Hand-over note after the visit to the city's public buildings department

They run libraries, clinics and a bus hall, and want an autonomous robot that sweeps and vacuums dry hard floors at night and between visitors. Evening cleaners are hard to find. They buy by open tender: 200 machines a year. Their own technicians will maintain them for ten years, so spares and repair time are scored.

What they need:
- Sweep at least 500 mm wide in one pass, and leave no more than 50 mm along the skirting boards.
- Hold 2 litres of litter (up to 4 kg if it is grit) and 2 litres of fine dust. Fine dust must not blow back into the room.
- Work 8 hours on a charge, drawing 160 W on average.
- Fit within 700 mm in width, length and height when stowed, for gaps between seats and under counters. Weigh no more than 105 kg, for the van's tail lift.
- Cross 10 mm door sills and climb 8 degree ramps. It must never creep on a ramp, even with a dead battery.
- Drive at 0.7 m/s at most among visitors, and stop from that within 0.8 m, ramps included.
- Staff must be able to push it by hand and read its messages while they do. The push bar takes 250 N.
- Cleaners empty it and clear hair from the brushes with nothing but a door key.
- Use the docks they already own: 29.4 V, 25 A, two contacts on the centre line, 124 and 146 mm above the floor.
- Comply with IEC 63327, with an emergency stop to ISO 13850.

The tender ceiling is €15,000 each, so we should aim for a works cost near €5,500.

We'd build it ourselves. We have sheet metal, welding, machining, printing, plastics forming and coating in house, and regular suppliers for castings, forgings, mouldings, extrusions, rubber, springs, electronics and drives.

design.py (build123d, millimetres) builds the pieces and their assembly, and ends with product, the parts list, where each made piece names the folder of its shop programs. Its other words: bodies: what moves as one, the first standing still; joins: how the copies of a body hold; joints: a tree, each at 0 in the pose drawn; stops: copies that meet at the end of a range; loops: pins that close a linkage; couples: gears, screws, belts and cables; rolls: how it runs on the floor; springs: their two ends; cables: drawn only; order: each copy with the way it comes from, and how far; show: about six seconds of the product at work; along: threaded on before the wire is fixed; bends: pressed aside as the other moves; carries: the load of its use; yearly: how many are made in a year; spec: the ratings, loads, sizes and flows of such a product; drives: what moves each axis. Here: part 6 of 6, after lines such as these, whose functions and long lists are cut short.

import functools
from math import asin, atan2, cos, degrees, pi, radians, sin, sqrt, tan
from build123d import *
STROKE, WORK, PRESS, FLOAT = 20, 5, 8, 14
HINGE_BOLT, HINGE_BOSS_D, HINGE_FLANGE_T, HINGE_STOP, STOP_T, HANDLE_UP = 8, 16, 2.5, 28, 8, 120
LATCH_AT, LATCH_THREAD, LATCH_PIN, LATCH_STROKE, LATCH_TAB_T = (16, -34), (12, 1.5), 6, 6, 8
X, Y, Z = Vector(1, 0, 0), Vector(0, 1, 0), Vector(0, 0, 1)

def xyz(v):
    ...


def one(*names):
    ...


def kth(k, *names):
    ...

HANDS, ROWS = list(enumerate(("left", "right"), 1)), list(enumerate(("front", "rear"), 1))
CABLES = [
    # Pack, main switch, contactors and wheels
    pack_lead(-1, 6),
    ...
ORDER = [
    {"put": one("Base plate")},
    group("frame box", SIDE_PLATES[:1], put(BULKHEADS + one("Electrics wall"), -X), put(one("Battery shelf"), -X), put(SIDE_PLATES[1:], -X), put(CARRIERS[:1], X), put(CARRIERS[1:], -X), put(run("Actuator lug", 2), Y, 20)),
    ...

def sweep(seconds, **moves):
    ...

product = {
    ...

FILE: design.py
    "bends": [kth(k, "Wheel brush", "Tyre") for k, hand in HANDS],
    "rolls": {"along": xyz(-Y), "wheels": [[f"{hand} {wheel}", f"{piece}-{k}"] for k, hand in HANDS for wheel, piece in (("wheel", "Tyre"), ("front castor", "Front castor wheel"), ("rear castor", "Rear castor wheel"))]},
    "drives": [*[{"joint": f"{hand} wheel", "by": kth(k, "Hub stator", "Hub rotor"), "rated": 5.5, "peak": 16, "speed": 1200, "brake": True} for k, hand in HANDS],
               *[{"joint": f"{hand} brush", "by": kth(k, "Brush gearmotor", "Brush gearmotor shaft"), "rated": 0.6, "peak": 2, "speed": 900, "brake": False} for k, hand in HANDS],
               *[{"joint": f"{row} roller", "by": kth(k, "Roller motor", "Roller motor rotor"), "rated": 0.55, "peak": 1.5, "speed": 6000, "brake": False} for k, row in ROWS],
               {"joint": "lift", "by": one("Lift actuator", "Lift actuator rod"), "rated": 500, "peak": 750, "speed": 10, "brake": True},      # no brake, but a screw that locks itself
               {"joint": "fan", "by": one("Fan", "Fan impeller"), "rated": 0.05, "peak": 0.1, "speed": 120000, "brake": False}],
    # Rails. Pack: 25.9 V, 69 A with all peaks at once, by 10 mm2 leads through a 70 A fuse and the 100 A main switch to the distribution block. Drive rail: 25.9 V, 65 A peak, from two 80 A contactors in series.
    #   12 V 8 A: the converter, for computer, router, screen and lidar. 5 V 1 A and 3.3 V: the control board.
    # Stop circuit: two channels in one four-core lead, each through a pole of the key switch and a contact of the stop button. A feeds the first contactor's coil, B the second's and the wheel driver's enable.
    #   The board starts only after a reset on the screen, with both channels alike, both mirror contacts shut and the drive rail dead. It then charges that rail from channel A through 24 ohm,
    #   1.2 A for 0.4 s, and closes the contactors when less than 4 V is left across them.
    # Hub motors, 18 A peak, with their Hall sensors, encoders and brakes: wheel driver on the drive rail by two 6 mm2 leads, one cable each through the axle; CAN and enable from the board.
    # Holding brakes, 0.63 A each: two cores of each hub cable, in parallel between minus and the driver's brake output, which reaches them by a two-core lead through the release switch's changeover contact.
    #   The driver lifts them at 24 V once its motors hold the wheels, and keeps them lifted at 9 V, also for pushing while the handle is raised. They close at rest, on a fault, and when it loses enable or supply.
    # Dynamic brake: the relay's coil is in parallel with the first contactor's. When stop button, key, fuse or pack drops it, it closes the phases of both hub motors on its resistors, by a six-core lead to the
    #   driver's motor terminals. That needs no supply and slows the robot while the holding brakes close; they then keep it still on its steepest slope, 8 degrees.
    #   The release switch behind the door opens that circuit for pushing, and puts the brakes' coils on the pack, by a lead from a 3 A branch fuse of the block, ahead of the contactors.
    #   Its auxiliary contact lies in the loop of the mirror contacts, so the robot can't start while it is released.
    # Roller motors, 7 A peak, and fan, 8 A peak: built-in drivers on the drive rail, a power cable each from the block, and a lead each from the board with speed out and tacho back.
    #   One that runs a third too slow for a second is jammed; a roller that doesn't slow as the deck comes down has lost its belt. The robot then lifts the deck, stops and reports.
    # Side brushes and lift, 2 A peak: three DRV8870 bridges on the board, fed by the drive rail. The controller reads each brush's shunt and stops a jammed one; the lift's potentiometer goes to "lift position".
    # Sonar, corner sensors and light strips: their plugs on the board. Cameras, lidar, screen, speaker, router and mode switch: the computer, linked by "bus".
    # Charging, 29.4 V 25 A: dock electrodes and socket each go through an input of the diode, then a 30 A fuse, to the pack's charge port, so both are dead unless a charger feeds them.
    #   The charger's plug closes the socket's pilot contact, and the board then keeps the contactors open.
    # Mean draw on a hard floor, in W: fan at part speed 45, electronics 35, rollers 30, wheels 25, side brushes 10, brakes 4; 149 in all, or 11.6 h before the robot shuts down at 5% of a new pack.
    "cables": CABLES,
    "order": ORDER,
    "show": [{"move": {"lift": STROKE}, "seconds": 0.5}, {"move": {"lift": -WORK}, "seconds": 0.5}, sweep(1, roll=300), sweep(2, roll=0), {"move": {"handle": HANDLE_UP, "lift": 0}, "seconds": 1},
             {"move": {"latch": LATCH_STROKE}, "seconds": 0.2}, {"move": {"latch": 0}, "seconds": 0.2}, {"move": {"handle": 0}, "seconds": 1}],
    "carries": [{"on": one("Bin"), "newtons": 40}],
    "spec": {"grams": 93500, "size": [615, 585, 650], "volts": 25.9, "watts": 160, "run_hours": 8, "loads": [{"joint": "handle", "newtons": 250}]},
}
